**To:** Design team
**From:** Engineering manager
**Subject:** Kick-off, cordless robotic pool cleaner

Owners of above-ground pools want the floor cleaned without a hose, a cable or an hour with a hand vacuum. We need a battery-powered robot that they drop in, leave alone and lift out. Plan for 50,000 a year.

**Cleaning**
- Flat floors only, in pools up to 10 m long and 3 m deep. It need not climb walls.
- It clears 100 m² on one charge, runs for 100 minutes and recharges within 4 hours.
- It finds its own way and turns at walls.
- It loosens settled dirt and collects leaves, sand and silt down to 5 micron.
- It draws at least 200 litres a minute with clean filters and holds at least 2.5 litres of debris.
- It crosses liner wrinkles 8 mm high.

**Handling**
- No larger than 540 x 360 x 240 mm, and no heavier than 7 kg dry.
- It sinks by itself and settles on the floor.
- It is lifted by a hand 100 mm wide or by a pole hook. Still full of water, it pulls on the grip with 150 N.
- The water runs out as it is lifted, and the dirt stays in.
- The owner empties and rinses the filters from above, without tools.

**Environment and safety**
- Sealed to IPX8 for continuous use at 3 m.
- Chlorinated water from 10 to 35 °C, and full sun beside the pool.
- A standard 12 mm test finger must not reach the pump's rotor.

Choice of layout, materials, processes and suppliers is open. Please come back with the layout, the sums behind it, and a plain verdict on each point above, including whatever you can't yet prove.

# The design

## What the floor, the depth and the clock ask

A 175 mm wide brush at 0.17 m/s sweeps 100 m² in 100 / (0.175 × 0.17) = 3,360 s, or 56 minutes. That leaves 44 of the 100 minutes for overlap and turns. At 3 m the water presses with 0.03 MPa. The heaviest handling load is the 150 N lift.

## Main choices

| Question | Chosen | Alternative | Why it loses |
|---|---|---|---|
| Pump and basket | pump behind basket | pump above basket | basket top at 150, motor 78 and shaft 37 make 265 mm; the limit is 240 |
| Fine filter | 32 pleats, 0.094 m² | flat felt, 219 x 95 mm | 4.5 times the loss, about 5 kPa; the whole circuit has 4 |
| Wheel drive | 3:1 gears | wheel on the motor shaft | 0.58 m/s gives about 10 N of drag, more than the tyres grip |
| Dry parts | one box | separate motor pods | leads between pods and board add sealed crossings |
| Brush drive | geared from left wheel | own motor | a fourth sealed shaft |
| Battery | nine cells, 84 Wh | six cells, 56 Wh | 56 / 47 W = 72 minutes |

## Pulling water through two filters

Water enters a belly slot 38 mm long and 170 mm wide at its rear, 134 at its front. It passes a 180 micron basket and a 3 micron felt, then leaves upward. At 240 l/min the slot sees 0.004 / 0.0058 = 0.7 m/s. Both filters stand upstream, so leaves and sand are caught before the impeller.

The felt loses 0.001 × 0.0005 × 0.004 / (2e-11 × 0.094) = 1.1 kPa when clean. I estimate 4 kPa for the circuit, or 0.004 × 4,000 = 16 W in the water. The 64 mm impeller should need 0.088 N m at 2,760 rpm and its two seals 0.012. That is all of the motor's rated 0.1 N m, so the controller holds the current at 3.3 A and lets the pump slow as the filters load. It lowers that limit when the pack's voltage falls too early for a run of 100 minutes, as it will with age.

A hood seals against the filter slot's rear wall and leads straight to the impeller. Gears, hinges and the openings round brush and sensing wheel therefore lie outside the suction. The basket's rim fills its well to about 0.5 mm a side. The lid has no seal, so some water still comes in past that rim and through the shell's air vents, and some through six 2.5 mm drain holes in the belly.

## Staying down and gripping

The robot weighs 6.0 kg and displaces 5.0 litres, so it rests with about 10 N. Without ballast the driven wheels would carry only 2 N. Two stainless blocks, 25 x 46 x 35 mm, sit near the rear axle and bring that to 7.5 N. The upward jet adds about 1,000 × 0.004² / 0.0035 = 4.6 N in all.

Two rear wheels drive and steer by their difference in speed. Hard front tyres skid sideways in a turn, which saves a steering joint.

Each gear motor gives 0.35 N m; through 18 and 54 teeth that is about 0.9 N m at the wheel, or 0.9 / 0.055 = 16 N of push. Drag at 0.17 m/s is about 1 N, so grip sets the limit, not torque. The tooth load is 0.9 / 0.027 = 33 N, which gives 33 / (8 × 1 × 0.31) = 13 MPa in acetal.

The wheel gear and wheel sit on a separate stainless axle in two plastic bushes, so the sealed motor shaft carries no wheel load. With 50 N on the middle of a wheel, 10 mm outside the axle's 7 mm groove, that groove sees 15 MPa.

## Scrubbing

Two idlers and a 17-tooth gear turn the brush at 30 × 54 / 17 = 95 rpm, against the wheels. I estimate that it needs 0.1 N m, which takes 0.1 × 54 / 17 = 0.3 N m of the left wheel's 0.9. The silicone blades reach 2 mm below the floor line and bend. The price is that the brush stops or reverses with the left wheel.

## Knowing where the wall is

At a wall the tyres slip before the motors stall, so motor current says little. A free wheel on a sprung arm carries a magnet past a Hall switch; when its pulses stop, the robot has stopped. One pulse comes every 2π × 20 = 126 mm, or 0.7 s, so it pushes at the wall for a moment before it turns. Over 10 m, a heading error of 3° is half a metre, so a gyro on the board holds the line.

## One dry box

Three motors, battery and board share a T-shaped box with one gasket, squeezed from 2.6 to 2.0 mm by sixteen screws outside it. Three shafts leave through lip seals rated 1 bar; the fast pump shaft has two in tandem. The cover's largest flat, 138 x 69 mm and 3.5 thick, sees 0.5 × 0.03 × (69 / 3.5)² = 6 MPa at 3 m.

Three 3.6 mm leads leave through M12 glands, to button, charging socket and Hall switch. Each has a sealed in-line plug outside. Motors and battery plug into the board.

Seals, glands, motors, battery, bushes, axle clips, screws, button and socket are bought.

## Lifting, draining, opening

A hollow bar across the tail leaves a window about 140 mm wide and, in the middle, 30 high. For an upward pull of 150 N with the robot level, the two rear deck screws carry 150 × 109 / 89 = 184 N, or 92 N each.

A flap over six belly slots lets the water out, and a second one shuts the basket's inlet. Vents in lid, handle, shell and brush pocket let the air out as it sinks.

The lid swings 100° on two goose-neck hinges. Basket and fine filter then lift out.

## Pieces and how they are made

At 50,000 a year, moulds suit nearly every plastic piece. They ask for even walls (2.8 mm in the body, 3.5 in the box), draft, and few slides.

| Pieces | Material | Process |
|---|---|---|
| Chassis, shell, deck, bezel, handle insert, port holder, wheels | ASA, for the sun | injection moulding |
| Lid | PC | injection moulding |
| Motor box, cover | PC-ABS | injection moulding |
| Hinge arms, pin keepers | PBT-GF30 | injection moulding |
| Gears, brush bearings, sensing wheel, catches | acetal | injection moulding |
| Duct, clamps, bracket, basket cover, filter frame and retainer | ABS | injection moulding |
| Basket; impeller | PP; PP-GF30 | injection moulding |
| Tyres; bumpers | TPU; TPE | injection moulding |
| Brush sleeve, flaps, gasket, port cap | silicone | compression moulding |
| Brush core | ABS | extruded, sawn |
| Axles, headed pins | stainless 316 | cold headed |
| Brush shaft; trim weights | stainless 316 | turned from hexagon bar; sawn |
| Mesh, scrim, pads, foam seals | fabric, EPDM, foam | die cut |
| Fine filter | felt | hot pleated |

## Building it and getting back in

The box is filled, closed and leak-tested on its own, then gets pinions, impeller and duct. The chassis takes bushes, brush gears, axles and weights, then the box, drain flap, brush and sensing wheel. Deck, lid, filters and shell form the top, which goes on with four screws from below and traps bumpers and charging port in the seam. Wheels come last.

The brush comes out with four screws from below. A battery change is a workshop job, because the battery lies under the drive motors: shell, box, pinions, duct, impeller, cover, board, motor clamps, both drive motors and the battery bracket come out first.

## Check against the brief

| Target | Verdict |
|---|---|
| 540 x 360 x 240 mm | met: 484 x 319 x 212 |
| 7 kg | met: 6.0 |
| 100 minutes | to be tested; 84 / 47 = 1.79 h, 107 minutes, when new; cold water may use up that margin, and an aged pack will fall short at 47 W; so the controller slows the pump as the pack ages, which costs suction, and tests must show how much time that wins before the flow drops to 200 l/min |
| 100 m², turning at walls | to be tested; one pass takes 56 minutes |
| Recharge in 4 h | to be tested; 7.8 Ah / 2.6 A = 3 h, plus the taper |
| 200 l/min | to be tested; estimate 240, with no torque in reserve |
| Loosens dirt, collects down to 5 micron | to be tested; felt rated 3 |
| 2.5 litres | met: about 3.1 |
| 8 mm wrinkles | to be tested; the lowest rigid point clears them at 9.2, but climbing depends on the tyres' grip |
| Sinks and settles | to be tested; about 10 N net |
| Hand 100 mm wide, or pole hook | width met: about 140; fingers and hook to be tested, as only about 22 mm lies between the bar's front edge and the sloping floor under it; if that pinches, the hollow must go deeper |
| 150 N lift | to be tested, above all the bar |
| Drains, keeps dirt in | to be tested, above all nose down: hung by its tail, the robot holds the drain flap high, and the nose may need drain holes of its own |
| Filters out and rinsed without tools | met for taking out: the lid's catch and the basket's clip open by hand, and both filters lift out; how clean the pleats rinse is still to be shown |
| IPX8 at 3 m | to be tested; seals rated 1 bar |
| Chlorine, 10 to 35 °C and sun | to be tested; the sensing arm's spring is only 304 and must change to 316 |
| 12 mm finger | met: a disc shuts the grille's middle, which would otherwise be 11.4 wide and let the finger's tip, tapered at 14°, reach over 17 mm through it; the rotor begins 11.6 below the grille, and to touch it the finger must pass with a width of 8 + 2 × (11.6 - 4) × tan 7° = 9.9, but the openings left are at most 7.9 wide |

design.py (build123d, millimetres) builds the pieces and their assembly, and ends with product, the parts list, where each made piece names the folder of its shop programs. Its other words: bodies: what moves as one, the first standing still; joins: how the copies of a body hold; joints: a tree, each at 0 in the pose drawn; after: joints that move first; holds_by: the pair that keeps a setting, or hand, or load; stops: copies that meet at the end of a range; couples: gears, screws, belts and cables; rolls: how it runs on the floor; springs: their two ends; cables: drawn only; order: each copy with the way it comes from, and how far; show: about six seconds of the product at work; comes_out: pulls right out; along: threaded on before the wire is fixed; limbs: a latch, tab or flap that bends as part of its piece; yearly: how many are made in a year; spec: the ratings, loads, sizes and flows of such a product; turn: leaves its place by turning; drives: what moves each axis. Part 1 of 3:

FILE: design.py
"""Cordless pool floor cleaner: two driven rear wheels, a belly brush, an upright pump, a basket and a fine filter.
The nose points to -y and the robot's left side to +x. The large mouldings share the product's origin, on the floor midway between the axles."""
import functools
import math

from build123d import *


WALL, BOX_WALL, DRAFT = 2.8, 3.5, 0.7

# Body: plan, flanks, nose, tail and roof. A lean, bow or crown is the millimetres lost 100 away.
HALF_WIDTH, SIDE_LEAN, SIDE_CURVE, FRONT_TAPER, REAR_TAPER = 143.5, 2, 6.6, 3.6, 7.3
NOSE, NOSE_LEAN, NOSE_CURVE, NOSE_BOW = 236, 9, 46, 11
TAIL, TAIL_LEAN, TAIL_BOW, CORNER = 233, 13, 9, 48
ROOF, ROOF_PEAK, FRONT_FALL, REAR_FALL, CROWN = 207.5, 30, 7.2, 5.5, 8.4
SHOULDER, REAR_SHOULDER = 31, 22
FLARE, FRONT_FLARE_R, REAR_FLARE_R = 11, 102, 94  # round the wheel arches
SPOILER, SPOILER_RISE = 12, 32  # the tail's overhang under the handle
BELLY, BILGE, END_BILGE, END_RAKE = 12, 32, 48, 60
SILL_SEAM, END_SEAM = 64, 74  # between chassis and shell
BELT, BELT_SLOPE, DECK_Z = 163, 0.058, 168  # the shell's top: it rises toward the tail and is level under the deck
LID_EDGE, LID_RAKE, LID_CORNER, LID_GAP, LID_WALL = (102, 202.6), 0.55, 25, 1, 3
DECK_TIP = 77
ARCH_R, ARCH_X = 59, 120.3

# Scoop and handle window: y, floor, half width
SCOOP = [(108, 208, 98), (128, 200, 96), (148, 190, 93), (166, 177, 88), (184, 162, 82), (202, 147, 76), (221, 134, 72), (242, 123, 71)]
SCOOP_R, HANDLE_FRONT, HANDLE_UNDER, HANDLE_FALL, INSERT_WALL = 19, 203, 177, 0.34, 1.8
INSERT_SIDE = [(185, 190), (185, 178), (219, 154), (234, 167), (234, 190)]
RECESS_BACK, RECESS_FLOOR = -173.5, 132  # finger recess in the nose
CUP_FRONT, CUP_FLOOR = 178, 151  # the handle's pillars are cored from above

# Basket well and filter slot
WELL_X, WELL_FRONT, WELL_BACK, SLOT_FRONT, SLOT_BACK = 113.5, -171, -3.3, -1.4, 25
WELL, WELL_TOP, WELL_DRAFT = [(WELL_X, WELL_FRONT, 38), (WELL_X, WELL_BACK, 10)], 172, 0.55
COMB_PITCH, COMB_SLOTS, COMB_BAR, FRONT_COMB, REAR_COMB = 11, 9, 8, 122, 152  # slots on each side of the middle bar
BASKET_GUIDES, AIR_VENT_X, AIR_VENTS = (-79, -92), 123, (-95, -65, 10)  # the vents let the air out of nose and sills
BULKHEAD_Y, SPRUE_PAD = -2.4, (64, 36)

# Outlet
PUMP_Y, BEZEL_SEAT, BEZEL_TOP, BEZEL_CROWN, BEZEL_PEAK = 84, 191, 212, 500, 40
BEZEL = [(52, 165, 30), (-52, 165, 30), (-52, 28, 41), (52, 28, 41)]
THROAT_R, MOUTH_R, GRILLE_Z, SPOKES = 33.3, 39, 196, 8
BUTTON_Y, VENT_Y, VENT_PITCH = 143.5, -3, 7.5
HANDLE_VENTS, HANDLE_VENT_Y, PALM, PALM_DEPTH = (-21, 21), 214, (52, 221), 0.8

# The duct's hood leads from the fine filter to the impeller, so that the pump draws nothing past gears, hinges or seams
DUCT_Z, DUCT_EAR, DUCT_GAP, DUCT_HOLE = 156, 48, 1.5, 74
HOOD_X, HOOD_FRONT, HOOD_STEP, HOOD_FLOOR, HOOD_WALL = 104, 31, 43.2, 58, 2.2
HOOD = [(HOOD_X, HOOD_FRONT), (HOOD_X, HOOD_STEP), (57, 68, 20), (57, 129, 45)]
HOOD_MOUTH, HOOD_FLANGE, HOOD_SEAL, HOOD_SQUEEZE = (101, 60.4, 156.2), 5, 4, 1.2

# Lid hinges and catch
HINGE_X, HINGE_Y, HINGE_Z, LID_SWING = 68, 124, 187, 100  # so that its edge clears the deck
NECK_R, NECK_W, NECK_T, FOOT_Y, FOOT_Z, FOOT_HOLES = 32, 8, 12, 72, 190, 8
HINGE_PIN_L, PIN_NOTCH, KEEPER_T, KEEPER_HOLE, KEEPER_HEEL = 18, 2.05, 3.5, (10.4, 6.2), 14
CATCH_Y, CATCH_Z, CATCH_HOLES, BARB_Z = -180, 155, 26, 141
LIP_X, LIP_Y, LIP_Z = 58, -209, 151

# Wheels
AXLE_Y, WHEEL_R, TREAD_GROOVES, TYRE_STRETCH = 147.5, 55, 60, 0.99  # stretched on, a tyre grows by 0.45
HUB_X, HUB_L, CAP_R, CAP_FACE, DISH_R = 132.1, 8.9, 19.5, 14.4, 44
REAR_WHEEL, FRONT_WHEEL = (-10, 27.4), (-7.6, 24)  # inner and outer face, from the hub's seat
AXLE_D, AXLE_HEX, GEAR_HEX, SLEEVE_END, BUSH_X, END_FLOAT = 7.9, 6.8, 8.6, 129, 117.4, 0.3
AXLE_HEAD, AXLE_TIP, CLIP_GROOVE, KEY_R = (12, 2.4), (6.2, 2.6), (5, 0.8), 50.5
INNER_GROOVE, INNER_CLIP, HUB_NOSE = (7, 1), SLEEVE_END + 1.1 - HUB_X, 1  # a second clip keeps the axle in its bushes while the wheel is off

# Gears, module 1
PINION_T, WHEEL_T, IDLER_T, BRUSH_T, GEAR_X, GEAR_W = 18, 54, 33, 17, 105.5, 8
MOTOR_ANGLE, IDLER_ANGLE, GEAR_HUB, CARRIER_X, GEAR_COVER_X, POST_D = 75, 38, 1.5, 114, 105, 8
DRIVE_X = 108  # pinion and wheel gear stand further out than the brush's gears, so that the sensing arm rises past them

# Belly
BRUSH_Y, BRUSH_R, BRUSH_L, BLADES, POCKET_R, CHANNEL_X, CHANNEL_Z = 54, 25, 175, 4, 28, 97, 22.5
RIB_PITCH, FLAP_Y, FLAP_W, FLAP_L, PEG_Y = 35, 95, 133, 55, 4.5
FLAP_T, BRUSH_SEGMENTS, BRUSH_BITE, BLADE_T, SLEEVE_STRETCH = 1.6, 8, 2, (2.2, 1.2), 0.98  # the blades bend 1.5 on the floor, with 1 to 2 N
BEARING_FACE, BEARING_X, BEARING_Z, BEARING_HOLES, CORE_R = 89, 93.4, 30, 11, 10
BRUSH_HEX, JOURNAL_D, SHAFT_SHOULDER, SHAFT_ENDS, TANG_T, TANG_L = 7, 5.95, 88.7, (-96.5, 104.7), 3, 8
INTAKE = [(85, -54, 4), (-85, -54, 4), (-67, -92, 4), (67, -92, 4)]
INLET, INLET_Z = [(58, -56, 6), (-58, -56, 6), (-58, -90, 6), (58, -90, 6)], 51
DRAIN_X, DRAINS = 112, (21.5, 6.5, -16)
POCKET_VENTS = (-60, 60)  # let the air out of the brush's pocket

# Sensing wheel on its sprung arm
SENSE_X, SENSE_Y, SENSE_R, SENSE_W, ARM_L, ARM_X, ARM_W = -93, 152, 20, 8.5, 32, -104.5, 4.2
ARM_DROP, ARM_RISE, SPRING_ARM, SPRING_L, SPRING_FREE = 8, 22, 23, 17.5, 25  # the wheel rises until it is flush with the belly
ARM_HUB, ARM_LUG, ARM_FLOAT, SENSE_HUB, PIN_PLAY = 9, 2.4, 0.2, (-0.2, 9.2), 0.2
SPRING_D, SPRING_WIRE, PIN_D, PIN_L, PIN_HEAD, MAGNET_R, SENSE_RIBS = 5.5, 0.35, 3, 14, (5.4, 1), 12.5, 30
PIN_KNURL, PIN_SEAT, MAGNET_SKIN = 3, 2.97, 0.6
HOLDER_SCREW, HALL_SCREW, HALL_Z = (-108, 78), (-87, 120), 35

# Tail port and bumpers
PORT_Z, PORT_R, PORT_BACK, SOCKET_Y = 85, 15, 220, 226.5
PORT_WINGS = [(36.4, END_SEAM + 0.1), (32.3, PORT_Z - 0.15, 2), (-32.3, PORT_Z - 0.15, 2), (-36.4, END_SEAM + 0.1)]
FRONT_BUMPER, REAR_BUMPER, BUMPER_WEB, BUMPER_OUT, BUMPER_H, PORT_FACE = (-109, 109), (47, 106), 3, 7, 11, 234.5

# Sealed motor box
BOX = [(83, 188, 8), (-83, 188, 8), (-83, 100, 8), (-27, 100, 15), (-27, 57, 20), (27, 57, 20), (27, 100, 15), (83, 100, 8)]
FLANGE_Z, FLANGE_W, SHELF_Z, STEM_Z, SUMP_Z, DOME_Z = 113, 13.5, 68, 60, 31, 140
MOTOR_FACE, MOTOR_OFFSET, GEARBOX_R, GEARBOX_L, SHAFT_L, SEAL_X = 82, 7, 18.5, 24, 33, 88.3
CLAMP_X, CLAMP_SPAN, CLAMP_Z, POST_X = 73, 24.8, 86, 61
PUMP_R, PUMP_L, PUMP_FACE, PUMP_HOLES, PUMP_SHAFT = 22.5, 75, 143, 17, 37
MOTOR_PAD, MOTOR_SQUEEZE = (16, 14, 3), 0.7  # each motor is pressed into its seat by a rubber pad, with some 100 N
PUMP_SEAT = PUMP_FACE - PUMP_L - 3 - MOTOR_PAD[2] + MOTOR_SQUEEZE
SEAL_W, PUMP_SEAL_Z = 7, PUMP_FACE + BOX_WALL + 0.3
# At 2760 rpm the impeller takes 0.088 N m and its seals 0.012, for 240 litres a minute against 4 kPa: intake and basket 1, combs and hood 0.7, fine filter 1.2, outlet 1.1.
# Without the fine filter it gives 250. As the filters load, the controller holds the motor's current at 3.3 A, and the pump slows. It lowers that limit when the pack's voltage falls too early for 100 minutes.
IMPELLER_R, HUB_R, IMPELLER_BLADES, IMPELLER_LEAD, IMPELLER_Z = 32, 9, 5, 34, 164
BATTERY, BATTERY_Y, PAD, PAD_SQUEEZE, BRACKET_Z = (94, 68, 36), 146, (30, 56, 2), 0.6, 77
BOARD, BOARD_Z = (132, 58, 1.6), 114
PLUGS = {"right motor": (-46, 21), "Hall switch": (-32, 12), "battery": (-16, 20), "pump": (4, 20), "charger": (35.5, 21), "left motor": (46, 21), "button": (-38, -22)}
GASKET_LINE, GASKET, GROOVE = 3, (2, 2.6), (3.2, 2)
FLOOR_GLAND, DOME_GLAND, GLAND_WALL, LEAD_D = (71, 112), (-38, 146), 2, 3.6
LEAD_PLUG, LEAD_PLUGS = (10, 36), {"button": (5, 158, 150), "charger": (44, 194, 52), "Hall switch": (-68, 66, 62)}

# Trim weights. The robot displaces 5 litres, and without them the driven wheels carry 2 N; with them it sinks level and rests with 9.5 N, 7.5 of it on those wheels.
WEIGHT, WEIGHT_X, WEIGHT_Y, WEIGHT_PAD = (25, 46, 35), 68, 151, (22, 40, 6)

# Basket and fine filter
BASKET = [(103.5, -11, 24), (-103.5, -11, 24), (-103.5, -164, 28), (103.5, -164, 28)]
BASKET_Y, BASKET_Z, BASKET_TOP, BASKET_WALL, BASKET_DRAFT = -87.5, 31, 150, 2, 1
RIM_GAP, RIM_SKIRT = 0.55, 7  # the rim fills the well, so that the pump draws nothing from under the lid
CLIP_W, CLIP_L, CLIP_NOTCH, CLIP_HOLE, CLIP_LEAF, CLIP_BARB = 20, 20, 2, 13, (-1.7, -0.3), 1.2
CLIP_Y = WELL_FRONT + RIM_GAP + CLIP_NOTCH
HOOK_X, HOOK_W, HOOK_T, HOOK_LIP, COVER_VENT_Y = 60, 14, 1.85, 2.5, -39
WINDOW_Z, WINDOW_PITCH, MESH_T, COVER_DOME, GRIP_FLOOR, GRIP_HOLES = (42, 138), 50, 0.5, 158, 138, 46
GRIP, GRIP_TOP = [(-61, -9, 4), (61, -9, 4), (61, 9, 4), (-61, 9, 4)], 161
CHIMNEY_Z, INLET_FLAP_Y, SIDE_WINDOW_Y = 54, -41, -85.5
FILTER_W, FILTER_Z, FILTER_Y, FILTER_BACK, FILTER_BARBS, FILTER_GRIP, FILTER_PLAY = 224, (58, 162), 0, 22, (85, 135), 21, 0.3
# 0.094 square metres of felt lie in pleats behind the flat face: with a permeability of 2e-11 square metres they pass 240 litres a minute at 1.1 kPa
FELT_T, FELT_W, FELT_H, PLEATS, PLEAT_DEPTH, PLEAT_R = 0.5, 219, 95, 32, 15, 0.5
SCRIM, FILTER_BAND = (219, 99, 0.5), (FELT_W, PLEAT_DEPTH, 3)

# Screw places
SHELL_SCREWS = [(s * x, y, z) for s in (1, -1) for x, y, z in ((112, -84, SILL_SEAM), (46, 211, 110))]
BOX_SCREWS = [(s * x, y, z) for s in (1, -1) for x, y, z in ((104, 193, 92), (17.5, 100, 34))]
CARRIER_SCREW, EAR_SCREW = (109, 33, 36), (93, 104, 38)
DECK_SCREWS = [(s * x, y) for s in (1, -1) for x, y in ((112, 106), (97, 195))]  # the rear pair stands in the handle's pillars
KEEPER_SCREWS = [(s * HINGE_X + k * KEEPER_HOLE[0], HINGE_Y + KEEPER_HOLE[1]) for s in (1, -1) for k in (1, -1)]
BEZEL_SCREWS = [(s * x, y) for s in (1, -1) for x, y in ((33, 50), (38, 122))]
INSERT_SCREWS, INSERT_SEAT = [(0, 214), (43, 214), (-43, 214)], 175.6
FLANGE_SCREWS = [(s * x, y) for s in (1, -1) for x, y in ((22, 197.5), (64, 197.5), (92.5, 180), (92.5, 136), (87.5, 95.5), (62, 90.5), (36, 72), (15, 48.5))]
BRACKET_SCREWS = [(55, 116), (-55, 116)]
TINY, SMALL, LARGE = 2.2, 2.9, 3.5  # thread-forming screws
PILOT, CLEAR, BOSS = {TINY: 1.8, SMALL: 2.3, LARGE: 2.8}, {TINY: 2.5, SMALL: 3.2, LARGE: 3.8}, {TINY: 5, SMALL: 6, LARGE: 7.2}


def tan(degrees):
    return math.tan(math.radians(degrees))


def polar(r, degrees, centre=(0, 0)):
    return centre[0] + r * math.cos(math.radians(degrees)), centre[1] + r * math.sin(math.radians(degrees))


def bearing(a, b):
    return math.degrees(math.atan2(b[1] - a[1], b[0] - a[0]))


def corner_angle(a, b, opposite):
    return math.degrees(math.acos((a * a + b * b - opposite * opposite) / (2 * a * b)))


def meshed(centre, teeth, phase, other, other_teeth):
    """Where a tooth of the other gear points, when one of this gear points at phase."""
    line = bearing(centre, other)
    return line + 180 - (180 - teeth * (line - phase)) / other_teeth


# Gear centres (y, z) and tooth phases
REAR_AXLE, BRUSH_AXIS = (AXLE_Y, WHEEL_R), (BRUSH_Y, BRUSH_R)
MOTOR_AXIS = polar((PINION_T + WHEEL_T) / 2, MOTOR_ANGLE, REAR_AXLE)
GEARBOX_Y, MOTOR_Z = MOTOR_AXIS[0] - MOTOR_OFFSET, MOTOR_AXIS[1]
FRONT_IDLER = polar((BRUSH_T + IDLER_T) / 2, IDLER_ANGLE, BRUSH_AXIS)
REAR_IDLER = polar(IDLER_T, bearing(FRONT_IDLER, REAR_AXLE) + corner_angle(IDLER_T, math.dist(FRONT_IDLER, REAR_AXLE), (IDLER_T + WHEEL_T) / 2), FRONT_IDLER)
PINION_PHASE = MOTOR_ANGLE + 180
WHEEL_PHASE = meshed(MOTOR_AXIS, PINION_T, PINION_PHASE, REAR_AXLE, WHEEL_T)
REAR_IDLER_PHASE = meshed(REAR_AXLE, WHEEL_T, WHEEL_PHASE, REAR_IDLER, IDLER_T)
FRONT_IDLER_PHASE = meshed(REAR_IDLER, IDLER_T, REAR_IDLER_PHASE, FRONT_IDLER, IDLER_T)
BRUSH_PHASE = meshed(FRONT_IDLER, IDLER_T, FRONT_IDLER_PHASE, BRUSH_AXIS, BRUSH_T)
WHEEL_ANGLE = WHEEL_PHASE + 30 * 360 / WHEEL_T
PIVOT = (SENSE_Y - ARM_L, SENSE_R)
BATTERY_Z = SUMP_Z + PAD[2] - PAD_SQUEEZE


# Sketch and feature helpers

def rect(x0, x1, y0, y1, r=0):
    return [(x0, y0, r), (x1, y0, r), (x1, y1, r), (x0, y1, r)]


def mirrored(half):
    return [*half, *((-p[0], *p[1:]) for p in reversed(half))]


def outline(points, grow=0):
    """A flat face through corners (x, y) or (x, y, radius), grown outward all round."""
    if sum(a[0] * b[1] - a[1] * b[0] for a, b in zip(points, [*points[1:], points[0]])) < 0:
        points = points[::-1]
    corners, edges = [], []
    for before, here, after in zip([points[-1], *points], points, [*points[1:], points[0]]):
        at = Vector(*here[:2])
        a, b = (at - Vector(*before[:2])).normalized(), (Vector(*after[:2]) - at).normalized()
        turn = math.atan2(a.cross(b).Z, a.dot(b))
        at += Vector(a.Y + b.Y, -a.X - b.X) * (grow / (1 + a.dot(b)))
        r = max(here[2] + (grow if turn > 0 else -grow), 0.3) if len(here) > 2 and here[2] else 0
        run = r * math.tan(abs(turn) / 2)
        corners.append((at - a * run, at + (b - a).normalized() * (r / math.cos(turn / 2) - r), at + b * run) if r else (at,))
    for here, after in zip(corners, [*corners[1:], corners[0]]):
        edges += [Edge.make_three_point_arc(*here)] if len(here) > 1 else []
        edges += [Edge.make_line(here[-1], after[0])] if (after[0] - here[-1]).length > 1e-6 else []
    return Face(Wire(edges))


def prism(points, z0, z1, grow=0, draft=DRAFT, on=Plane.XY):
    """An outline at z0, drawn to z1; it narrows on the way by the draft, or widens if that is negative."""
    if draft < 0:
        return prism(points, z1, z0, grow - abs(z1 - z0) * tan(draft), -draft, on)
    face = outline(points if z1 > z0 else [(p[0], -p[1], *p[2:]) for p in points], grow)
    solid = Solid.extrude_taper(face, (0, 0, abs(z1 - z0)), draft) if draft else Solid.extrude(face, (0, 0, abs(z1 - z0)))
    return solid.moved(on.location * Location((0, 0, z0), (0 if z1 > z0 else 180, 0, 0)))


def across(points, x0=-200, x1=200, grow=0, draft=0):
    """A side view (y, z), drawn along x."""
    return prism(points, x0, x1, grow, draft, Plane.YZ)


def lengthwise(points, y0, y1, grow=0, draft=0):
    """A front view (x, z), drawn along y."""
    return prism(points, -y0, -y1, grow, draft, Plane.XZ)


def peg(at, d, z0, z1, draft=0, on=Plane.XY):
    """A round pin or hole of diameter d at z0, which narrows toward z1 by the draft."""
    place, high = Plane(on.from_local_coords((*at[:2], z0)), z_dir=on.z_dir * (1 if z1 > z0 else -1)), abs(z1 - z0)
    return Solid.make_cone(d / 2, d / 2 - high * tan(draft), high, place) if draft else Solid.make_cylinder(d / 2, high, place)


def two_way(points, half, grow=0, draft=0.5):
    """An outline drawn both ways from a parting line at z = 0."""
    return prism(points, 0, half, grow, draft) + prism(points, 0, -half, grow, draft)


def turned(points, grow=0):
    """A half section (r, z), revolved about z."""
    return Solid.revolve(outline(points, grow).moved(Plane.XZ.location), 360, Axis.Z)


def pilot(at, screw, mouth, end, on=Plane.XY):
    return peg(at, PILOT[screw], mouth, end, 0.6, on)


def boss(at, screw, tip, root):
    """A hollow screw boss that widens from its tip to its root."""
    return peg(at, BOSS[screw], tip, root, -DRAFT) - pilot(at, screw, tip, root)


def collar(at, z):
    """The ring that takes the tip of a boss and locates it."""
    return peg(at, 11.4, z - 1, z + 2) - peg(at, BOSS[LARGE] + 0.4, z - 1, z + 2)


def around(shape, count, start=0):
    return [shape.rotate(Axis.Z, start + k * 360 / count) for k in range(count)]


def both_sides(shape):
    return [shape, shape.mirror(Plane.YZ)]


def hexagon(across_flats):
    return [polar(across_flats / math.sqrt(3), 60 * k) for k in range(6)]


def teeth_outline(teeth, phase=0, thinning=0.15):
    """Involute teeth of module 1 and 20 degrees, thinned for backlash."""
    base = teeth / 2 * math.cos(math.radians(20))
    involute = lambda r: math.tan(math.acos(base / r)) - math.acos(base / r)
    half = lambda r: math.degrees((math.pi / 2 - thinning) / teeth + involute(teeth / 2) - involute(max(r, base)))
    root, tip, pitch, edges = teeth / 2 - 1.35, teeth / 2 + 1, 360 / teeth, []
    flank = (max(root, base), (max(root, base) + tip) / 2, tip)
    for k in range(teeth):
        rise, fall = ([polar(r, phase + k * pitch + s * half(r)) for r in flank] for s in (-1, 1))
        feet = [polar(root, phase + k * pitch + a) for a in (-half(root), half(root), pitch - half(root))]
        edges += [Edge.make_three_point_arc(*rise), Edge.make_line(rise[2], fall[2]), Edge.make_three_point_arc(*fall[::-1]), Edge.make_line(*feet[1:])]
        edges += [Edge.make_line(feet[0], rise[0]), Edge.make_line(fall[0], feet[1])] if base > root else []
    return Face(Wire(edges))


# The skin: one flowing body, from which chassis, shell, deck and lid are cut

def ease(t):
    t = min(max(t, 0), 1)
    return t * t * (3 - 2 * t)


def blend(a, b, radius, fullness=2.4):
    """The distance outside two faces, a and b away, that meet in a rounded edge."""
    a, b = a + radius, b + radius
    return (max(a, 0) ** fullness + max(b, 0) ** fullness) ** (1 / fullness) + min(max(a, b), 0) - radius


def flare(y, z):
    wide = FRONT_FLARE_R if y < 0 else REAR_FLARE_R
    t = max(wide - math.hypot(abs(y) - AXLE_Y, z - SILL_SEAM), 0) / (wide - WHEEL_R)
    return FLARE / 0.8 * (t * t / 0.8 if t < 0.4 else t - 0.2 if t < 1.1 else 0.9 + 0.3 * math.tanh((t - 1.1) / 0.3))


def plan(x, y, z, side_in, end_in):
    half = HALF_WIDTH - side_in - (FRONT_TAPER if y < 0 else REAR_TAPER) * abs(y / 200) ** 3
    end = NOSE - NOSE_BOW * (x / 100) ** 2 if y < 0 else TAIL - TAIL_BOW * (x / 100) ** 2
    return blend(abs(x) - half - flare(y, z), abs(y) - end + end_in, CORNER)


def upper(x, y, z, overhang):
    """How far a point lies outside the body above the seam."""
    side, end = (z - SILL_SEAM) / 100, (z - END_SEAM) / 100
    out = SPOILER * overhang * ease((y - 90) / 125)
    wall = plan(x, y, z, SIDE_LEAN * side + SIDE_CURVE * side * abs(side) - out / 10, NOSE_LEAN * end + NOSE_CURVE * end * abs(end) if y < 0 else TAIL_LEAN * end - out)
    roof = ROOF - (FRONT_FALL if y < ROOF_PEAK else REAR_FALL) * ((y - ROOF_PEAK) / 100) ** 2 - CROWN * (x / 100) ** 2
    return blend(wall, z - roof, SHOULDER + (REAR_SHOULDER - SHOULDER) * ease((y - 60) / 140))


def flank_skin(x, y, z):
    return upper(x, y, z, max(1 + (z - DECK_Z) / SPOILER_RISE, 0) ** 2)


def flank_core(x, y, z):
    return upper(x, y, z, 0)


def roof_skin(x, y, z):
    return upper(x, y, z, 1)


def hull_skin(x, y, z):
    wall = plan(x, y, min(z, SILL_SEAM), SIDE_LEAN * (SILL_SEAM - z) / 100, END_RAKE * (END_SEAM - z) / 100)
    return blend(wall, BELLY - 1 - z, BILGE + (END_BILGE - BILGE) * ease((abs(y) - 100) / 70), 2)


def spot(skin, start, way, inset=0):
    """Where a line from inside the body meets the skin, or the wall's depth under it."""
    start, way, near, far = Vector(start), Vector(way).normalized(), 0, 260
    (x0, y0, z0), (dx, dy, dz) = start, way
    for _ in range(18):
        run = (near + far) / 2
        x, y, z = x0 + dx * run, y0 + dy * run, z0 + dz * run
        off = skin(x, y, z)
        steep = math.hypot(skin(x + 0.01, y, z) - off, skin(x, y + 0.01, z) - off, skin(x, y, z + 0.01) - off) / 0.01 if inset else 0
        near, far = (near, run) if off + inset * steep > 0 else (run, far)
    return start + way * near


def waterline(skin, z, rise, inset, count=72):
    """The closed section at height z, on a plane that rises toward the tail."""
    half = []
    for k in range(count + 1):
        along, out = math.cos(k * math.pi / count), math.sin(k * math.pi / count)
        half.append(spot(skin, (0, 120 * along, z + rise * 120 * along), (150 * out, 130 * along, rise * 130 * along), inset))
    ring = [*half, *(Vector(-p.X, p.Y, p.Z) for p in half[-2:0:-1])]
    return Wire(Edge.make_spline(ring, periodic=True, parameters=list(range(len(ring) + 1))))


@functools.cache
def flanks(inset=0, skin=flank_skin, count=14):
    return Solid.make_loft([waterline(skin, SILL_SEAM - 3 + (BELT + 5.5 - SILL_SEAM) * k / count, 0.045 * k / count, inset) for k in range(count + 1)])


@functools.cache
def hull(inset=0, count=13):
    low, high = BELLY + inset, END_SEAM + 3
    return Solid.make_loft([waterline(hull_skin, low + (high - low) * (0.25 * k / count + 0.75 * (k / count) ** 2), 0, inset, 60) for k in range(count + 1)])


@functools.cache
def roof(inset=0, count=32, rays=40):
    """Arches that fan out from the nose to the tail."""
    arches = []
    for k in range(count + 1):
        y = 20 + 175 * tan(-48.5 + 95 * k / count)
        up = Vector(0, y - 20, 175).normalized()
        half = [spot(roof_skin, (0, y, 120), Vector(1.5 * math.cos(j * math.pi / rays), 0, 0) + up * math.sin(j * math.pi / rays), inset) for j in range(rays // 2 + 1)]
        points = [*half, *(Vector(-p.X, p.Y, p.Z) for p in half[-2::-1])]
        arches.append(Wire([Edge.make_spline(points, parameters=list(range(rays + 1))), Edge.make_line(points[-1], points[0])]))
    return Solid.make_loft(arches)


def belt_z(y):
    return min(BELT + BELT_SLOPE * y, DECK_Z)


def belt_cut(side, shift=0):
    """All that lies above (1) or below (-1) the shell's top."""
    line = [(y, belt_z(y) + shift) for y in (-320, (DECK_Z - BELT) / BELT_SLOPE, 320)]
    return across([*line, (320, BELT + 200 * side), (-320, BELT + 200 * side)], -230, 230)


def seam_cut(side, shift=0):
    """All that lies above (1) or below (-1) the seam between chassis and shell."""
    half = [(AXLE_Y - 1, SILL_SEAM + shift), (AXLE_Y + 1, END_SEAM + shift), (320, END_SEAM + shift), (320, SILL_SEAM + 200 * side)]
    return across(mirrored(half), -230, 230)


def lid_room(grow=0, back=0):
    """All that lies above the belt and ahead of the lid's rear edge."""
    edge = lambda z: LID_EDGE[0] + back + LID_RAKE * (z - LID_EDGE[1])
    corner = (edge(BELT)) / (1 - LID_RAKE * BELT_SLOPE)
    return across([(-320, belt_z(-320)), (corner, belt_z(corner), LID_CORNER), (edge(260), 260), (-320, 260)], -230, 230, grow)


def arch(y, depth=0):
    """A wheel arch on the left side, or the room behind its liner."""
    top = WHEEL_R + ARCH_R
    shape = [(y - ARCH_R - 1.4, -30), (y + ARCH_R + 1.4, -30), (y + ARCH_R - 1, top, ARCH_R - 1.5), (y - ARCH_R + 1, top, ARCH_R - 1.5)]
    lean = lambda z: ARCH_X - depth + (z - WHEEL_R) * tan(0.6) * (depth == WALL)
    return across(shape, 230, 110, depth + 1, 0.6) & lengthwise([(lean(-40), -40), (240, -40), (240, 130), (lean(130), 130)], y - 80, y + 80)


def arches(depth=0):
    return [a for y in (-AXLE_Y, AXLE_Y) for a in both_sides(arch(y, depth))]


@functools.cache
def scoop(depth=0):
    """The hollow that runs from the roof under the handle and out through the tail."""
    sections = []
    for k, (y, floor, half) in enumerate(SCOOP):
        before, after = SCOOP[max(k - 1, 0)], SCOOP[min(k + 1, len(SCOOP) - 1)]
        low, wide = floor - depth * math.hypot(1, (after[1] - before[1]) / (after[0] - before[0])), half + depth
        shape = mirrored([(wide, low, SCOOP_R + depth), (wide + (250 - low) * tan(4), 250)])
        sections.append(outline(shape).outer_wire().moved(Plane.XZ.offset(-y).location))
    return Solid.make_loft(sections)


def handle_plan(grow=0):
    """The scoop's mouth in the roof, up to the handle's front face."""
    return prism([(0, HANDLE_FRONT - 1, 300), (-106, HANDLE_FRONT - 11, 52), (-106, 90), (106, 90), (106, HANDLE_FRONT - 11, 52)], DECK_Z - 8, 230, grow - 2, -8)


# Chassis

def screw_well(x, y, seat, depth=0):
    return peg((x, y), 7.4 + 2 * depth, seat - WALL + depth, 0, -0.65)


def intake(depth=0):
    """The suction slot, which narrows into the basket's inlet."""
    rings = [outline(shape, depth + grow).outer_wire().moved(Location((0, 0, z))) for shape, grow, z in ((INTAKE, 0.6, BELLY - 2), (INLET, 0.4, BASKET_Z - 3), (INLET, 0, INLET_Z + (not depth)))]
    return Solid.make_loft(rings, ruled=True)


def belly_hollows(depth=0):
    """What is hollowed out of the belly, or the room that it takes with a wall of that depth."""
    middle = mirrored([(CHANNEL_X, BRUSH_Y), (CHANNEL_X, -12, 120), (86, -52)])
    middle_roof = [(70, 0), (70, 25), (-18, 25, 70), (-50, 11), (-50, 0)]
    front_roof = [(-99.5, 0), (-99.5, 11), (-111, 22, 25), (-160, 25, 200), (-260, 25), (-260, 0)]
    top = BRUSH_R + POCKET_R
    pocket = [(BRUSH_Y + s * w, z, *r) for s, w, z, *r in ((-1, POCKET_R + 0.6, 0), (1, POCKET_R + 0.6, 0), (1, POCKET_R - 0.3, top, POCKET_R - 1), (-1, POCKET_R - 0.3, top, POCKET_R - 1))]
    channel = prism(rect(-CHANNEL_X, CHANNEL_X, 0, 280), BELLY - 2, 70, depth)
    return [prism(middle, BELLY - 2, 40, depth) & across(middle_roof, grow=depth),
            channel & across(pocket, grow=depth), channel & across(rect(BRUSH_Y, 270, 0, CHANNEL_Z), grow=depth),
            prism(rect(-105, 105, -270, -100, 20), BELLY - 2, 40, depth, 10) & across(front_roof, grow=depth),
            intake(depth), *(screw_well(*at, depth) for at in (*SHELL_SCREWS, *BOX_SCREWS, CARRIER_SCREW))]


def belly_openings():
    """For the sensing wheel and its arm, and for the tang of the brush shaft."""
    sensor = [(-99.5, 88), (-99.5, 128.7), (-90.7, 128.7), (-90.7, 174.5), (-104, 174.5), (-104, 158), (-108.5, 158), (-108.5, 128), (-115.4, 128), (-115.4, 88)]
    return [prism(sensor, BELLY - 2, 29, 0.2), prism(rect(CHANNEL_X - 2, GEAR_X, BRUSH_Y - 3.8, BRUSH_Y + 3.8), BELLY - 2, BRUSH_R + 4)]


def port_notch(grow=0):
    return peg((0, PORT_Z), 2 * PORT_R + 0.4 + 2 * grow, -PORT_BACK + 3, -300, on=Plane.XZ)


def guide_ribs():
    front = [(-101.5, 24), (-101.5, 14), (-150, 15, 110), (-181, 25), (-181, 26)]
    middle = [(-47, 20), (-47, 14), (-8, 14, 60), (19, 25), (19, 26.5), (-30, 26.5)]
    rear = lambda y: [(y, 24), (y, 17), (172, 17, 50), (194, 28), (180, 24)]
    stub = [(BRUSH_Y + POCKET_R + 1, 24), (BRUSH_Y + POCKET_R + 1, 18), (FLAP_Y - 1, 18), (FLAP_Y - 1, 24)]
    ribs = []
    for k in range(-2, 3):
        blade = prism(rect(k * RIB_PITCH - 1.1, k * RIB_PITCH + 1.1, -200, 210), 30, BELLY, draft=1)
        ribs += [blade & across(shape) for shape in ((front, middle, rear(BRUSH_Y + POCKET_R + 1)) if abs(k) == 2 else (front, middle, stub, rear(FLAP_Y + FLAP_L + 1)))]
    return ribs


def axle_sleeve(y):
    """The sleeve for two bushes, braced inside the hollow of the wheel."""
    gusset = prism(rect(0, 38, -0.9, 0.9), ARCH_X - 1, SLEEVE_END, draft=1) & turned([(0, ARCH_X - 1), (37, ARCH_X - 1), (37, ARCH_X + 1), (7, SLEEVE_END - 1), (0, SLEEVE_END - 1)])
    return peg((0, 0), 15.2, ARCH_X - 1, SLEEVE_END, DRAFT).fuse(*around(gusset, 6)).moved(Location((0, y, WHEEL_R)) * Plane.YZ.location)


def axle_bore(y):
    return peg((y, WHEEL_R), 9.94, BUSH_X - 0.6, SLEEVE_END + 1, on=Plane.YZ)


def slot_taper(z):
    return (WELL_TOP - z) * tan(WELL_DRAFT)


def slot_back(z):
    """The filter slot's rear wall, on which the stream presses the fine filter."""
    return SLOT_BACK - slot_taper(z)


def filter_trough():
    """Carries the slot's walls down to the belly, with a lead-in for the hood's seal."""
    front, back = slot_back(SILL_SEAM), slot_back(SILL_SEAM) + WALL
    sill = across([(slot_back(BELLY), BELLY), (front, SILL_SEAM), (back - 1, SILL_SEAM), (back, SILL_SEAM - 2), (back + 0.5, BELLY)], -WELL_X - 1, WELL_X + 1)
    return [sill, *both_sides(prism(rect(WELL_X + 0.5, WELL_X + 1.9, BULKHEAD_Y, back - 1), SILL_SEAM, BELLY, draft=-0.5))]


def weight_pocket():
    """Four low walls round the left trim weight."""
    x, y = WEIGHT[0] / 2 + 0.35, WEIGHT[1] / 2 + 0.55
    walls = [(-x - 1.4, -4), (-x - 1.4, y + 1.4), (x + 1.4, y + 1.4), (x + 1.4, -y - 1.4), (3 - x, -y - 1.4), (3 - x, -y), (x, -y), (x, y), (-x, y), (-x, -4)]
    return prism([(WEIGHT_X + a, WEIGHT_Y + b) for a, b in walls], CHANNEL_Z, CHANNEL_Z + 14, 0.12, 0.5)


def hall_fork():
    """Carries the Hall switch behind its screw and keeps it from turning."""
    x, y = HALL_SCREW[0], HALL_SCREW[1] + 6
    return prism(rect(x - 5.8, x + 5.8, y - 0.7, y + 0.7), HALL_Z + 3, CHANNEL_Z, draft=-0.5) - prism(rect(x - 4.15, x + 4.15, y - 2, y + 2), HALL_Z, HALL_Z + 4, draft=0)


def make_chassis():
    bearing_places = [(BEARING_X, BRUSH_Y + s * BEARING_HOLES) for s in (1, -1)]
    with BuildPart() as fittings:
        add(prism(rect(-150, 150, BULKHEAD_Y - 0.7, BULKHEAD_Y + 0.7), SILL_SEAM, BELLY, draft=-0.5))
        add([prism(rect(x - 0.7, x + 0.7, BULKHEAD_Y, SLOT_BACK), FILTER_Z[0], CHANNEL_Z, draft=-0.5) for x in (-80, 0, 80)])
        add([prism(rect(x - 0.7, x + 0.7, -150, BULKHEAD_Y), BASKET_Z, BELLY, draft=-0.5) for x in (-91, 91)])
        add([prism(rect(x - 0.6, x + 0.6, -240, WELL_FRONT - 3), SILL_SEAM, BELLY, draft=-0.5) for x in range(-90, 91, 30)] + [prism(rect(-ARCH_X, ARCH_X, WELL_FRONT - 3.6, WELL_FRONT - 2.4), SILL_SEAM, BELLY, draft=-0.5)])
        add([r for y, x in ((-68, 3), (-46, 3), (-24, 3), (14, 1.2)) for r in both_sides(prism(rect(WELL_X + x, 160, y - 0.6, y + 0.6), SILL_SEAM - 2, BELLY, draft=-0.5))])
        add([r for x in (20, 76) for r in both_sides(prism(rect(x - 0.6, x + 0.6, 204, 240), SILL_SEAM - 2, BELLY, draft=-0.5))])
        add([*filter_trough(), *both_sides(weight_pocket()), hall_fork()])
        add([boss(HALL_SCREW, SMALL, HALL_Z, BELLY), boss(EAR_SCREW, SMALL, EAR_SCREW[2], BELLY), peg(HOLDER_SCREW, BOSS[SMALL], BELLY + 12, BELLY, -DRAFT)])
        add(both_sides(prism(rect(36.7, 38.3, PORT_BACK - 6, TAIL), END_SEAM - 0.5, 45, draft=-0.5) - across(rect(PORT_BACK - 0.15, PORT_BACK + WALL + 0.15, PORT_Z - 19, 90), grow=0)))
    with BuildPart() as room:
        add(hull(WALL))
        add([*belly_hollows(WALL), *arches(WALL)], mode=Mode.SUBTRACT)
        add(fittings.part, mode=Mode.SUBTRACT)
    with BuildPart() as liners:
        add(arches(WALL))
        add([*arches(), seam_cut(-1)], mode=Mode.SUBTRACT)
        add(flanks(WALL + 0.4, flank_core), mode=Mode.INTERSECT)
    with BuildPart() as chassis:
        add(hull())
        add([*belly_hollows(), *arches(), seam_cut(1)], mode=Mode.SUBTRACT)
        add(guide_ribs())
        add([b for x, y in bearing_places for b in both_sides(prism(rect(x - 3, x + 4.4, y - 3, y + 3, 1), BEARING_Z, BRUSH_R + POCKET_R + 1, draft=-0.5) - pilot((x, y), SMALL, BEARING_Z, 60))])
        add(room.part, mode=Mode.SUBTRACT)
        add(liners.part)
        add([screw_well(*at, WALL) & prism(rect(-130, 130, -100, 230), SILL_SEAM, at[2], draft=0) for at in (*SHELL_SCREWS, *BOX_SCREWS) if at[2] > SILL_SEAM])
        add([collar(at, at[2]) for at in (*BOX_SCREWS, *SHELL_SCREWS[1::2])])
        add([s for y in (-AXLE_Y, AXLE_Y) for s in both_sides(axle_sleeve(y))])
        add([screw_well(*at) for at in (*SHELL_SCREWS, *BOX_SCREWS) if at[2] > SILL_SEAM], mode=Mode.SUBTRACT)
        holes = [peg(at, CLEAR[LARGE], at[2] - 3, at[2] + 1) for at in (*SHELL_SCREWS, *BOX_SCREWS, CARRIER_SCREW)]
        holes += [b for y in (-AXLE_Y, AXLE_Y) for b in both_sides(axle_bore(y))]
        holes += [peg((s * DRAIN_X, y), 2.5, 0, 18) for s in (1, -1) for y in DRAINS] + [peg((x, BRUSH_Y), 2.5, BRUSH_R, SILL_SEAM) for x in POCKET_VENTS]
        holes += [peg((k * RIB_PITCH, FLAP_Y + PEG_Y), 4, CHANNEL_Z - 1, 28) for k in (-1, 0, 1)]
        holes += [prism(rect(x - 7.5, x + 7.5, FLAP_Y + 15, FLAP_Y + FLAP_L - 6, 3), CHANNEL_Z - 1, 28, draft=0) for x in range(-50, 51, 20)]  # drain slots behind the flap
        add([*holes, pilot(HOLDER_SCREW, SMALL, BELLY, BELLY + 13), *belly_openings(), port_notch()], mode=Mode.SUBTRACT)
    return chassis.part


# Shell

def finger_recess(depth=0):
    trough = lengthwise(mirrored([(52, RECESS_FLOOR, 16), (78, RECESS_FLOOR + 50)]), -260, -160, depth)
    return trough & prism(rect(-100, 100, -270, RECESS_BACK), 156, 110, depth, 1)


def basket_well(depth=0):
    """Behind the wall the rear corners are tighter, so that the core has no knife edge beside the filter slot."""
    return prism(mirrored([WELL[0], (WELL_X, WELL_BACK, 5)] if depth else WELL), WELL_TOP, SILL_SEAM - 10, depth + 0.1, WELL_DRAFT)


def filter_slot(depth=0):
    return prism(rect(-WELL_X, WELL_X, SLOT_FRONT, SLOT_BACK), WELL_TOP, SILL_SEAM - 10, depth, WELL_DRAFT)


def comb_slots():
    places = [s * (COMB_BAR + k * COMB_PITCH) for s in (1, -1) for k in range(COMB_SLOTS)]
    slot = lambda x, top, y0, y1: lengthwise([(x - 4, SILL_SEAM - 10), (x + 4, SILL_SEAM - 10), (x + 3.1, top), (x - 3.1, top)], y0, y1)
    return [slot(x, *comb) for x in places for comb in ((FRONT_COMB, WELL_BACK - 3, SLOT_FRONT + 3), (REAR_COMB, SLOT_BACK - 3, SLOT_BACK + 4))]


def cup_plan(depth=0):
    return prism([(88, CUP_FRONT, 2), (160, CUP_FRONT), (160, 250), (77.5, 250), (77.5, 221, 20), (81, 202, 20)], CUP_FLOOR - depth, DECK_Z + 6, depth, -1)


def pillar_cups():
    levels = ((CUP_FLOOR - 1, 4.2), (CUP_FLOOR + 5, 3.8), (CUP_FLOOR + 11, 3), (DECK_Z + 1, 1.6))
    inside = Solid.make_loft([waterline(lambda x, y, z, top=z: flank_skin(x, y, top), z, 0, inset) for z, inset in levels])
    return both_sides(inside & cup_plan())


def seam_notches(grow=0):
    """For the bumpers' webs and the port holder."""
    top = END_SEAM + BUMPER_WEB
    notches = [lengthwise(rect(FRONT_BUMPER[0] + 8, FRONT_BUMPER[1] - 8, 60, top), -300, -210, grow), *both_sides(lengthwise(rect(REAR_BUMPER[0] + 6, REAR_BUMPER[1] - 6, 60, top), 214, 300, grow))]
    return [*notches, port_notch(grow), lengthwise(mirrored([(42.2, 60), (32.4, PORT_Z, 2)]), PORT_BACK, 300, grow)]


def barb_window(grow=0):
    return prism(rect(-11, 11, RECESS_BACK - 2.4, RECESS_BACK + 1), RECESS_FLOOR - 6, BARB_Z + grow, grow)


def make_shell():
    with BuildPart() as fittings:
        add(both_sides(prism(rect(WELL_X - 2, 150, BULKHEAD_Y - 0.5, BULKHEAD_Y + 0.5), SILL_SEAM - 1, DECK_Z, draft=-0.5)))
        add([boss(at, LARGE, at[2], 150) for at in SHELL_SCREWS[1::2]])
    with BuildPart() as room:
        add(flanks(WALL, flank_core))
        add([belt_cut(1, -WALL), finger_recess(WALL), basket_well(WALL), filter_slot(WALL), scoop(WALL), *both_sides(cup_plan(WALL))], mode=Mode.SUBTRACT)
        add(fittings.part, mode=Mode.SUBTRACT)
    with BuildPart() as shell:
        add(flanks())
        add([belt_cut(1), finger_recess(), basket_well(), filter_slot(), scoop(), *pillar_cups()], mode=Mode.SUBTRACT)
        add(room.part, mode=Mode.SUBTRACT)
        add([peg(at, BOSS[LARGE], at[2] + 16, at[2] - 1, -DRAFT) for at in SHELL_SCREWS[::2]])
        add([peg(at, 13.6, CUP_FLOOR - 1, DECK_Z, DRAFT) for at in DECK_SCREWS[1::2]])
        add([peg(at, 7.4, DECK_Z - WALL, CUP_FLOOR - WALL - 1, -DRAFT) for at in DECK_SCREWS[1::2]], mode=Mode.SUBTRACT)
        add([collar(at, DECK_Z) for at in DECK_SCREWS] + [peg(SPRUE_PAD, 5, DECK_Z - 3, DECK_Z + 2, 3)])
        add([r for y in BASKET_GUIDES for r in both_sides(prism(rect(BASKET[0][0] + 4.3, WELL_X + 1.2, y - 1.6, y + 1.6), SILL_SEAM, BASKET_TOP - RIM_SKIRT - 1, draft=0.5))])
        add(across([(RECESS_BACK + 1, BARB_Z), (RECESS_BACK - 1.8, BARB_Z), (RECESS_BACK - 1.8, BARB_Z + 0.8), (RECESS_BACK + 1, BARB_Z + 5)], -10, 10))  # the catch's strike
        add([seam_cut(-1), *arches(), *seam_notches()], mode=Mode.SUBTRACT)
        holes = [pilot(at, LARGE, at[2] - 1, at[2] + 14) for at in SHELL_SCREWS[::2]] + [peg(at, CLEAR[LARGE], DECK_Z - 4, DECK_Z + 1) for at in DECK_SCREWS]
        holes += [prism(mirrored([(47, 36, 20), (47, 84, 4), (80, 84, 4), (80, 160, 10)]), BELT - 4, DECK_Z + 1, draft=0), barb_window() - basket_well(WALL)]
        holes += [v for y in AIR_VENTS for v in both_sides(prism(rect(AIR_VENT_X - 1.5, AIR_VENT_X + 1.5, y - 5, y + 5, 1.4), belt_z(y) - 5, DECK_Z, draft=0))]
        add([*holes, *comb_slots()], mode=Mode.SUBTRACT)
    return shell.part


# Deck; parted along the belt so that the hollow handle leaves its mould

def deck_form(depth=0):
    with BuildPart() as form:
        add(roof(depth))
        add([lid_room(depth), across(rect(-320, DECK_TIP, 100, 260), -230, 230), belt_cut(-1, -depth), scoop(depth) & handle_plan(depth), prism(BEZEL, BEZEL_SEAT - depth, 230, depth + 0.3, -1)], mode=Mode.SUBTRACT)
        add(prism(BEZEL, BEZEL_SEAT - depth, BELT - 6, -0.6 - depth, -1.5) - belt_cut(-1, -depth))
    return form.part


def ceiling(y):
    return HANDLE_UNDER - HANDLE_FALL * max(y - SCOOP[5][0], 0)


def under_handle(grow=0, shift=0):
    """The notch in the deck's bar that the insert takes."""
    plan = mirrored([(73, 242), (73.3, 221), (77.2, 202), (78.3, 184)])
    return prism(plan, 150, 182, grow + 0.2) & across([(SCOOP[4][0], 100), *((y, ceiling(y) + INSERT_WALL + shift) for y, *_ in SCOOP[4:]), (SCOOP[-1][0], 100)])


def neck_slots(grow=0):
    top = HINGE_Z + 27.6 * tan(LID_SWING - 95) + NECK_W / 2 + 0.05
    return both_sides(lengthwise(mirrored([(NECK_T / 2 + 1.3, BELT), (NECK_T / 2 + 0.8, top)]), DECK_TIP - 2, 104, grow).moved(Location((HINGE_X, 0, 0))))


def handle_vents():
    """They let the air out of the hollow handle; the middle one lies over a screw, and is blind."""
    slit = lambda x: prism(rect(x - 0.6, x + 0.6, HANDLE_VENT_Y - 2.5, HANDLE_VENT_Y + 2.5, 0.5), HANDLE_UNDER + 2, 200, draft=-1)
    return [*(slit(x) for x in HANDLE_VENTS), slit(0) - roof(PALM_DEPTH + 0.5)]


def palm_hollow():
    """A shallow dish in the handle's top."""
    half, back = PALM
    return prism(mirrored([(half, HANDLE_FRONT - 15), (half, back, 9)]), HANDLE_UNDER + 3, 205, draft=-3) - roof(PALM_DEPTH)

def make_deck():
    notch = across([(HINGE_Y - PIN_NOTCH, HINGE_Z - 3), (HINGE_Y + PIN_NOTCH, HINGE_Z - 3), (HINGE_Y + PIN_NOTCH, HINGE_Z + PIN_NOTCH, 2), (HINGE_Y - PIN_NOTCH, HINGE_Z + PIN_NOTCH, 2)])
    with BuildPart() as fittings:
        add([boss(at, LARGE, DECK_Z, 205) for at in DECK_SCREWS] + [boss(at, TINY, INSERT_SEAT + INSERT_WALL, 205) for at in INSERT_SCREWS])
        cheeks = [s * HINGE_X + k * (NECK_T / 2 + 1.6) for s in (1, -1) for k in (1, -1)]  # they tie the pins to the lid's stop
        add([prism(rect(x - 1.1, x + 1.1, DECK_TIP, HINGE_Y + KEEPER_HEEL), HINGE_Z - PIN_NOTCH, 205, draft=-0.5) - notch for x in cheeks])
        add([boss(at, SMALL, HINGE_Z - PIN_NOTCH, 205) for at in KEEPER_SCREWS])
    with BuildPart() as deck:
        add(deck_form())
        add(under_handle(), mode=Mode.SUBTRACT)
        add(deck_form(WALL) - fittings.part, mode=Mode.SUBTRACT)
        holes = [peg(at, d, BEZEL_SEAT - 3, BEZEL_SEAT + 1) for at, d in (((0, PUMP_Y), DUCT_HOLE), ((0, BUTTON_Y - 2.5), 30), *((at, CLEAR[SMALL]) for at in BEZEL_SCREWS))]
        add([*holes, *neck_slots(), *handle_vents(), palm_hollow()], mode=Mode.SUBTRACT)
    return deck.part


def handle_window(depth=0):
    """The opening under the handle, inside its insert."""
    sections = []
    for y, floor, half in SCOOP[4:]:
        wide = lambda z: half - INSERT_WALL + 0.4 + depth - (z - floor - SCOOP_R) * tan(1)
        sections.append(outline(mirrored([(wide(100), 100), (wide(ceiling(y)), ceiling(y) + depth, 13 + depth)])).outer_wire().moved(Plane.XZ.offset(-y).location))
    return Solid.make_loft(sections, ruled=True)


def insert_plan(inset, wide):
    front, back = 189 + inset - (wide - 84) * 0.29, 224.5 - inset - (wide - 84) * 0.08
    return [(0, 231 - inset, 400), (-wide, back), (-wide, front), (-58, 196.5 + inset, 60), (0, 201 + inset, 400), (58, 196.5 + inset, 60), (wide, front), (wide, back)]


def make_handle_insert():
    """The grey underside of the handle, which runs down both sides of the window."""
    with BuildPart() as insert:
        add(prism(insert_plan(0, 84), 181, 150) & under_handle(-0.3))
        add(prism(insert_plan(INSERT_WALL, 90), 181, 150) - handle_window(INSERT_WALL), mode=Mode.SUBTRACT)
        add(across(INSERT_SIDE), mode=Mode.INTERSECT)
        add([peg(at, 9.6, ceiling(at[1] + 5), INSERT_SEAT + INSERT_WALL, 1) for at in INSERT_SCREWS])
        add([handle_window(), *(peg(at, d, top, 160) for at in INSERT_SCREWS for d, top in ((6, INSERT_SEAT), (CLEAR[TINY], 180)))], mode=Mode.SUBTRACT)
        add([peg((x, HANDLE_VENT_Y), 2.5, 160, 180) for x in HANDLE_VENTS], mode=Mode.SUBTRACT)
    return insert.part


# Lid

LID_BOSSES = [((s * HINGE_X, FOOT_Y + k * FOOT_HOLES), FOOT_Z) for s in (1, -1) for k in (1, -1)] + [((s * CATCH_HOLES, CATCH_Y), CATCH_Z) for s in (1, -1)]


def lid_notch(grow=0):
    return prism(BEZEL, BEZEL_SEAT, 230, 0.9 + grow, 1)


def lid_ribs():
    """A rib through each hinge's bosses, and studs that keep basket and fine filter down against the stream."""
    side = [(FOOT_Y - 55, 204), (FOOT_Y - FOOT_HOLES - 4, FOOT_Z), (FOOT_Y + FOOT_HOLES, FOOT_Z), (FOOT_Y + FOOT_HOLES, 215), (FOOT_Y - 55, 215)]
    rib = prism(rect(HINGE_X - 0.8, HINGE_X + 0.8, 0, 100), FOOT_Z - 1, 215, draft=-0.5) & across(side)
    ribs = [rib.cut(*(peg(at, BOSS[SMALL] - 1, z - 1, 216) for at, z in LID_BOSSES[:2]))]
    for x, y, z in ((76, BASKET_Y, COVER_DOME + 0.6), (40, FILTER_Y + 7, FILTER_Z[1] + FILTER_GRIP + 0.6)):
        ribs += [prism(rect(x - a, x + a, y - b, y + b), z, 215, draft=-0.5) for a, b in ((6, 0.7), (0.7, 6))]
    return [r for one in ribs for r in both_sides(one)]


def make_lid():
    with BuildPart() as lid:
        add(roof())
        add(lid_room(back=-LID_GAP), mode=Mode.INTERSECT)
        add(roof(LID_WALL).cut(*(boss(at, SMALL, z, 215) for at, z in LID_BOSSES), *lid_ribs()), mode=Mode.SUBTRACT)
        add([lid_notch(), *(prism(rect(k * VENT_PITCH - 1.2, k * VENT_PITCH + 1.2, VENT_Y - 5, VENT_Y + 5, 1.1), 200, 215, draft=0) for k in (-1, 0, 1))], mode=Mode.SUBTRACT)
    return lid.part


def bezel_crown(depth=0):
    """All that lies under the bezel's sphere."""
    top = lambda x, y: (x, y, BEZEL_TOP - BEZEL_CROWN + math.sqrt((BEZEL_CROWN - depth) ** 2 - x ** 2 - (y - BEZEL_PEAK) ** 2))
    return Solid.extrude(Face.make_surface_from_array_of_points([[top(x, y) for x in range(-60, 61, 20)] for y in range(20, 181, 20)], tol=0.001), (0, 0, -50))


def outlet_bore(depth=0):
    low = GRILLE_Z - (not depth)
    return turned([(0, low), (THROAT_R + depth, low), (THROAT_R + 1 + depth, 203), (MOUTH_R + 1.5 + depth, 214), (0, 214)]).moved(Location((0, PUMP_Y, 0)))


def make_bezel():
    with BuildPart() as room:
        add(prism(BEZEL, BEZEL_SEAT - 1, 215, -2.2, 4) & bezel_crown(WALL))
        add([outlet_bore(2), *(boss(at, SMALL, BEZEL_SEAT, 215) for at in BEZEL_SCREWS)], mode=Mode.SUBTRACT)
    with BuildPart() as grille:
        add(around(prism(rect(6, THROAT_R + 1.6, -0.8, 0.8), GRILLE_Z, GRILLE_Z + 8, draft=1), SPOKES))
        add([turned([(r - 0.8, GRILLE_Z), (r + 0.8, GRILLE_Z), (r + 0.65, top), (r - 0.65, top)]) for r, top in ((6.5, GRILLE_Z + 8.5), (16, GRILLE_Z + 5.5), (25, GRILLE_Z + 5.5))])
        add(turned([(1.2, GRILLE_Z), (6.5, GRILLE_Z), (6.5, GRILLE_Z + 1.6), (1.3, GRILLE_Z + 1.6)]))  # keeps a finger out of the middle; its hole drains it
    with BuildPart() as bezel:
        add(prism(BEZEL, BEZEL_SEAT, 215, draft=4) & bezel_crown())
        fillet(bezel.faces().sort_by(Axis.Z)[-1].edges(), 3)
        add(room.part, mode=Mode.SUBTRACT)
        add([outlet_bore(), peg((0, BUTTON_Y - 0.2), 22.8, 195, 210)], mode=Mode.SUBTRACT)
        add(grille.part.moved(Location((0, PUMP_Y, 0))))
    return bezel.part


# Wheels: the axis is z, and z = 0 is the foot of the hub's hexagon.
# The driven tyres are soft, 70 Shore A. The front ones are hard, 64 Shore D, with half the grip, so that they skid in a turn

def drum_line(back, face):
    return [(DISH_R, face - 0.4), (DISH_R + 0.2, face - 3.2), (49.2, face - 7), (49.6, back)]


def drum_keys(back, face, grow=0):
    return around(prism(rect(47.6, KEY_R, -1.2, 1.2), back, face - 10, grow), 6, 30)


def wheel(back, face):
    seat = HUB_L - WALL
    front = [(0, HUB_L), (CAP_R + 0.15, HUB_L), (CAP_R + 0.3, CAP_FACE + 0.6), (33, face - 8.2, 25), (DISH_R - 2.6, face - 0.4, 2)]
    rear = [(46.8, back), (46.4, face - 8), (DISH_R - 1.8, face - 4.4), (34.4, face - 10.8, 27), (CAP_R + 2.3, CAP_FACE - 1), (CAP_R + 2.1, seat), (6.9, seat), (6.7, -HUB_NOSE), (0, -HUB_NOSE)]
    rib = prism(rect(CAP_R + 1, 48.2, -0.7, 0.7), seat, face - 2, draft=-0.5) & turned([(CAP_R + 1, 0), (48.4, 0), (48.4, face - 7.6), (DISH_R - 1, face - 3), (33.5, face - 9.2), (CAP_R + 1, CAP_FACE - 0.5)])
    with BuildPart() as rim:
        add(turned([*front, *drum_line(back, face), *rear]))
        add([*around(rib, 12), *drum_keys(back, face)])
        add(prism(hexagon(AXLE_HEX + 0.15), -1, HUB_L + 1, draft=0), mode=Mode.SUBTRACT)
        add(turned([(0, -HUB_NOSE), (4.7, -HUB_NOSE), (4.1, 0.6 - HUB_NOSE), (4.1, 0.15), (3.4, 0.85), (0, 0.85)]), mode=Mode.SUBTRACT)
        add(around(prism(rect(15, 25, -4, 4), seat - 1, HUB_L + 1, draft=0) & peg((0, 0), 2 * CAP_R + 0.3, 0, 20), 3, 30), mode=Mode.SUBTRACT)
    return rim.part


def tyre(back, face):
    tread = lambda depth: [(WHEEL_R - depth, back), (WHEEL_R - 0.35 - depth, face - 3.4 - depth / 2, 2.5), (DISH_R + 3, face)]
    groove = prism(rect(48, 58, -0.8, 0.8), back - 1, face + 1, draft=-0.5) - turned([(0, back - 2), (WHEEL_R - 1.2, back - 2), *tread(1.25)[1:2], (DISH_R + 4.5, face - 0.5), (DISH_R + 4.5, face + 2), (0, face + 2)])
    with BuildPart() as band:
        add(turned([*tread(0), (DISH_R * TYRE_STRETCH, face), *((r * TYRE_STRETCH, z) for r, z in drum_line(back, face)[1:])]))
        add([*around(groove, TREAD_GROOVES, 3), *drum_keys(back, face, 0.05)], mode=Mode.SUBTRACT)
    return band.part


def make_rear_wheel():
    return wheel(*REAR_WHEEL)


def make_front_wheel():
    return wheel(*FRONT_WHEEL)


def make_rear_tyre():
    return tyre(*REAR_WHEEL)


def make_front_tyre():
    return tyre(*FRONT_WHEEL)


CAP_CEILING = CAP_FACE - 1.6


def cap_slits(top=CAP_CEILING):
    """They free the three legs up to the cap's face."""
    return around(prism(rect(CAP_R - 3, 60, -4.6, 4.6), HUB_L - 1, top, draft=0), 3, 30)


def make_hub_cap():
    catch = HUB_L - WALL - 0.1
    leg = turned([(CAP_R - 1.1, CAP_CEILING), (CAP_R - 1, catch - 2.4), (CAP_R - 0.3, catch - 2.4), (CAP_R + 0.55, catch - 0.5), (CAP_R + 0.55, catch), (CAP_R, catch), (CAP_R - 0.07, CAP_CEILING)])
    with BuildPart() as cap:
        add(turned([(0, CAP_FACE + 0.6), (CAP_R - 0.1, CAP_FACE, 1), (CAP_R, HUB_L), (CAP_R - 1.3, HUB_L), (CAP_R - 1.4, CAP_CEILING), (0, CAP_FACE - 1)]))
        add(cap_slits(), mode=Mode.SUBTRACT)
        add(around(leg & prism(rect(10, 25, -3.4, 3.4), CAP_FACE, 0, draft=0.6), 3, 30))
        add(peg((CAP_R + 0.4, 0), 2.4, HUB_L + 2, 20, -1), mode=Mode.SUBTRACT)  # notch to prise it off
    return cap.part
